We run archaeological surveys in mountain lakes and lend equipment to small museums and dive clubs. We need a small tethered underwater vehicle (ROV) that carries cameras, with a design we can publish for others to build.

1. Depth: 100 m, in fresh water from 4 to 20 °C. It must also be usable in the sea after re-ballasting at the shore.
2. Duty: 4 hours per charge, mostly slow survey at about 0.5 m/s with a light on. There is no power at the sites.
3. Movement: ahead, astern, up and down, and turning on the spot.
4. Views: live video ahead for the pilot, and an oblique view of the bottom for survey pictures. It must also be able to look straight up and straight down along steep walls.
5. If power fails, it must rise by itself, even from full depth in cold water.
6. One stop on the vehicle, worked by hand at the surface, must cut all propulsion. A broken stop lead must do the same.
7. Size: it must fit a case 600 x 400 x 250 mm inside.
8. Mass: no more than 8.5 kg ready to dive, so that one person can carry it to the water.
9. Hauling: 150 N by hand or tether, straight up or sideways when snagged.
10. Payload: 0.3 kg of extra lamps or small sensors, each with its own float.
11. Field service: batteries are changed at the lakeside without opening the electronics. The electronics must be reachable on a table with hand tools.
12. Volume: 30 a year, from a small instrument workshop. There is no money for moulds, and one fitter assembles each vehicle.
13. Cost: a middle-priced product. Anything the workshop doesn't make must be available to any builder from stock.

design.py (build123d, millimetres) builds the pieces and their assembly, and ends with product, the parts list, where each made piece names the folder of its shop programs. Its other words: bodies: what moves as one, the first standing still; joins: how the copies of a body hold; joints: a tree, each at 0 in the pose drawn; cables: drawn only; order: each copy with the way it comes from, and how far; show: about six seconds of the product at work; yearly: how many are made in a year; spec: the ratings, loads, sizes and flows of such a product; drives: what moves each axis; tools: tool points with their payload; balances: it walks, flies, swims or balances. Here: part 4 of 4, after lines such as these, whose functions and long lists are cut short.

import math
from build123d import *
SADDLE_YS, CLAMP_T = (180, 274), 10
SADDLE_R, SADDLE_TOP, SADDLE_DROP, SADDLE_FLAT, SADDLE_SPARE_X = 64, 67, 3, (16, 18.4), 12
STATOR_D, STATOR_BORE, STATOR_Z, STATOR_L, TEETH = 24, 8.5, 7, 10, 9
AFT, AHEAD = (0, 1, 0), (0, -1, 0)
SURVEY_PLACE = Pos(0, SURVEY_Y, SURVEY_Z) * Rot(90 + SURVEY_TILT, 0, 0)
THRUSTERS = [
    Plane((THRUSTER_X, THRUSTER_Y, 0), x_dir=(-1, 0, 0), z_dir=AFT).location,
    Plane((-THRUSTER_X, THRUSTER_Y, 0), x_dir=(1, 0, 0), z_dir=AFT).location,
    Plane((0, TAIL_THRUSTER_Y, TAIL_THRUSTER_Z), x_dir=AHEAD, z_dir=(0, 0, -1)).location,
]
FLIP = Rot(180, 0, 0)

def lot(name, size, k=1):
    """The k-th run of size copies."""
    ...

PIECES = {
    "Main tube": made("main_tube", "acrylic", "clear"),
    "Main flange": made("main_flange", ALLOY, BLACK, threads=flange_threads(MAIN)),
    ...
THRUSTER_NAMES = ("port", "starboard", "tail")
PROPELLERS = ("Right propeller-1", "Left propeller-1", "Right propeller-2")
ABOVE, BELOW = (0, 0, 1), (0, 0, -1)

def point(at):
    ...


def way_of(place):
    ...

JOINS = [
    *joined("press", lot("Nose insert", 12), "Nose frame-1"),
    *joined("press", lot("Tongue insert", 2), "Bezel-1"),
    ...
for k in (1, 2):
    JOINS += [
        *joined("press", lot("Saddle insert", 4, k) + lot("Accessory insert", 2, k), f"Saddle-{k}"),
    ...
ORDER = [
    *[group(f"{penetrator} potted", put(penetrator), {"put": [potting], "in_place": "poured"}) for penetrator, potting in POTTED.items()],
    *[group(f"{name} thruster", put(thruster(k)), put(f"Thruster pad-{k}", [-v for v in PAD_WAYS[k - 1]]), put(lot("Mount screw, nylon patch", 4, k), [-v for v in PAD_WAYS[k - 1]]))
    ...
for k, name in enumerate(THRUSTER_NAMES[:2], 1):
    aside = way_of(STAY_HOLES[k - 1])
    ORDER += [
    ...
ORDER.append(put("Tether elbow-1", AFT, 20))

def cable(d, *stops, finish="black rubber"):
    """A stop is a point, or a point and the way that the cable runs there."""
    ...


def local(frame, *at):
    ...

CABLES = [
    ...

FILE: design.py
    cable(3, (local(SURVEY_PLACE, 0, 0, 0), way_of(SURVEY_PLACE * FLIP)), ((2, 56, 33), (0.2, 1, -0.1)), ((19, 88, 13.5), (0.1, 1, -0.15)), ((19, 96, 13), AFT)),
]

TURN = 360
product = {
    "name": "Underwater survey vehicle (ROV)",
    "yearly": 30,
    "pieces": PIECES,
    "bodies": {
        "hull": ["Main tube-1"],
        **{f"{name} rotor": [f"Magnet ring-{k}", f"Rotor base-{k}", f"Shaft-{k}", f"Collar-{k}", f"Set screw, thread lock-{k}", PROPELLERS[k - 1], *lot("Propeller screw, nylon patch", 2, k)]
           for k, name in enumerate(THRUSTER_NAMES, 1)},
    },
    "joins": JOINS,
    # A positive turn drives water from the inlet to the exit, whichever the propeller's hand.
    "joints": [{"name": f"{name} thruster", "type": "hinge", "on": "hull", "moves": f"{name} rotor", "at": point(local(frame, 0, 0, STATOR_Z)),
                "axis": way_of(frame * FLIP if "Right" in propeller else frame)} for name, frame, propeller in zip(THRUSTER_NAMES, THRUSTERS, PROPELLERS)],
    "drives": [{"joint": f"{name} thruster", "by": [f"Stator-{k}", f"Magnet ring-{k}"], "rated": 0.2, "peak": 0.3, "speed": 4200 * TURN / 60, "brake": False}
               for k, name in enumerate(THRUSTER_NAMES, 1)],
    # The payload is three more lamps of about 0.1 kg, each with a float that carries its weight in water.
    "tools": [{"on": "Saddle-1", "at": point((SADDLE_SPARE_X - 4, SADDLE_YS[0], SADDLE_TOP)), "payload_kg": 0.3}],
    "balances": True,  # it swims
    "cables": CABLES,
    "order": ORDER,
    "show": [
        {"light": True, "seconds": 0.5},
        {"move": {"port thruster": 3 * TURN, "starboard thruster": 3 * TURN}, "seconds": 1.5, "steady": True},  # ahead
        {"move": {"port thruster": 5 * TURN, "starboard thruster": 5 * TURN, "tail thruster": 3 * TURN}, "seconds": 1.5, "steady": True},  # dive
        {"move": {"port thruster": 7 * TURN, "starboard thruster": 3 * TURN}, "seconds": 1.2, "steady": True},  # turn on the spot
        {"move": {"port thruster": 9 * TURN, "starboard thruster": 5 * TURN, "tail thruster": 0}, "seconds": 1.3, "steady": True},  # climb
    ],
    "spec": {"grams": 7200, "size": [341, 478, 216], "volts": 11.1, "watts": 45, "run_hours": 4, "depth_m": 100, "ip": 68,
             # Hauled by hand or by the tether, at twice its weight: straight up, or sideways when it is snagged
             "loads": [{"on": "Handle-1", "newtons": 150, "way": list(ABOVE)},
                       {"on": "Handle-1", "newtons": 150, "way": [1, 0, 0], "at": point((0, SADDLE_YS[1] - 6, SADDLE_TOP + 17))}]},
}
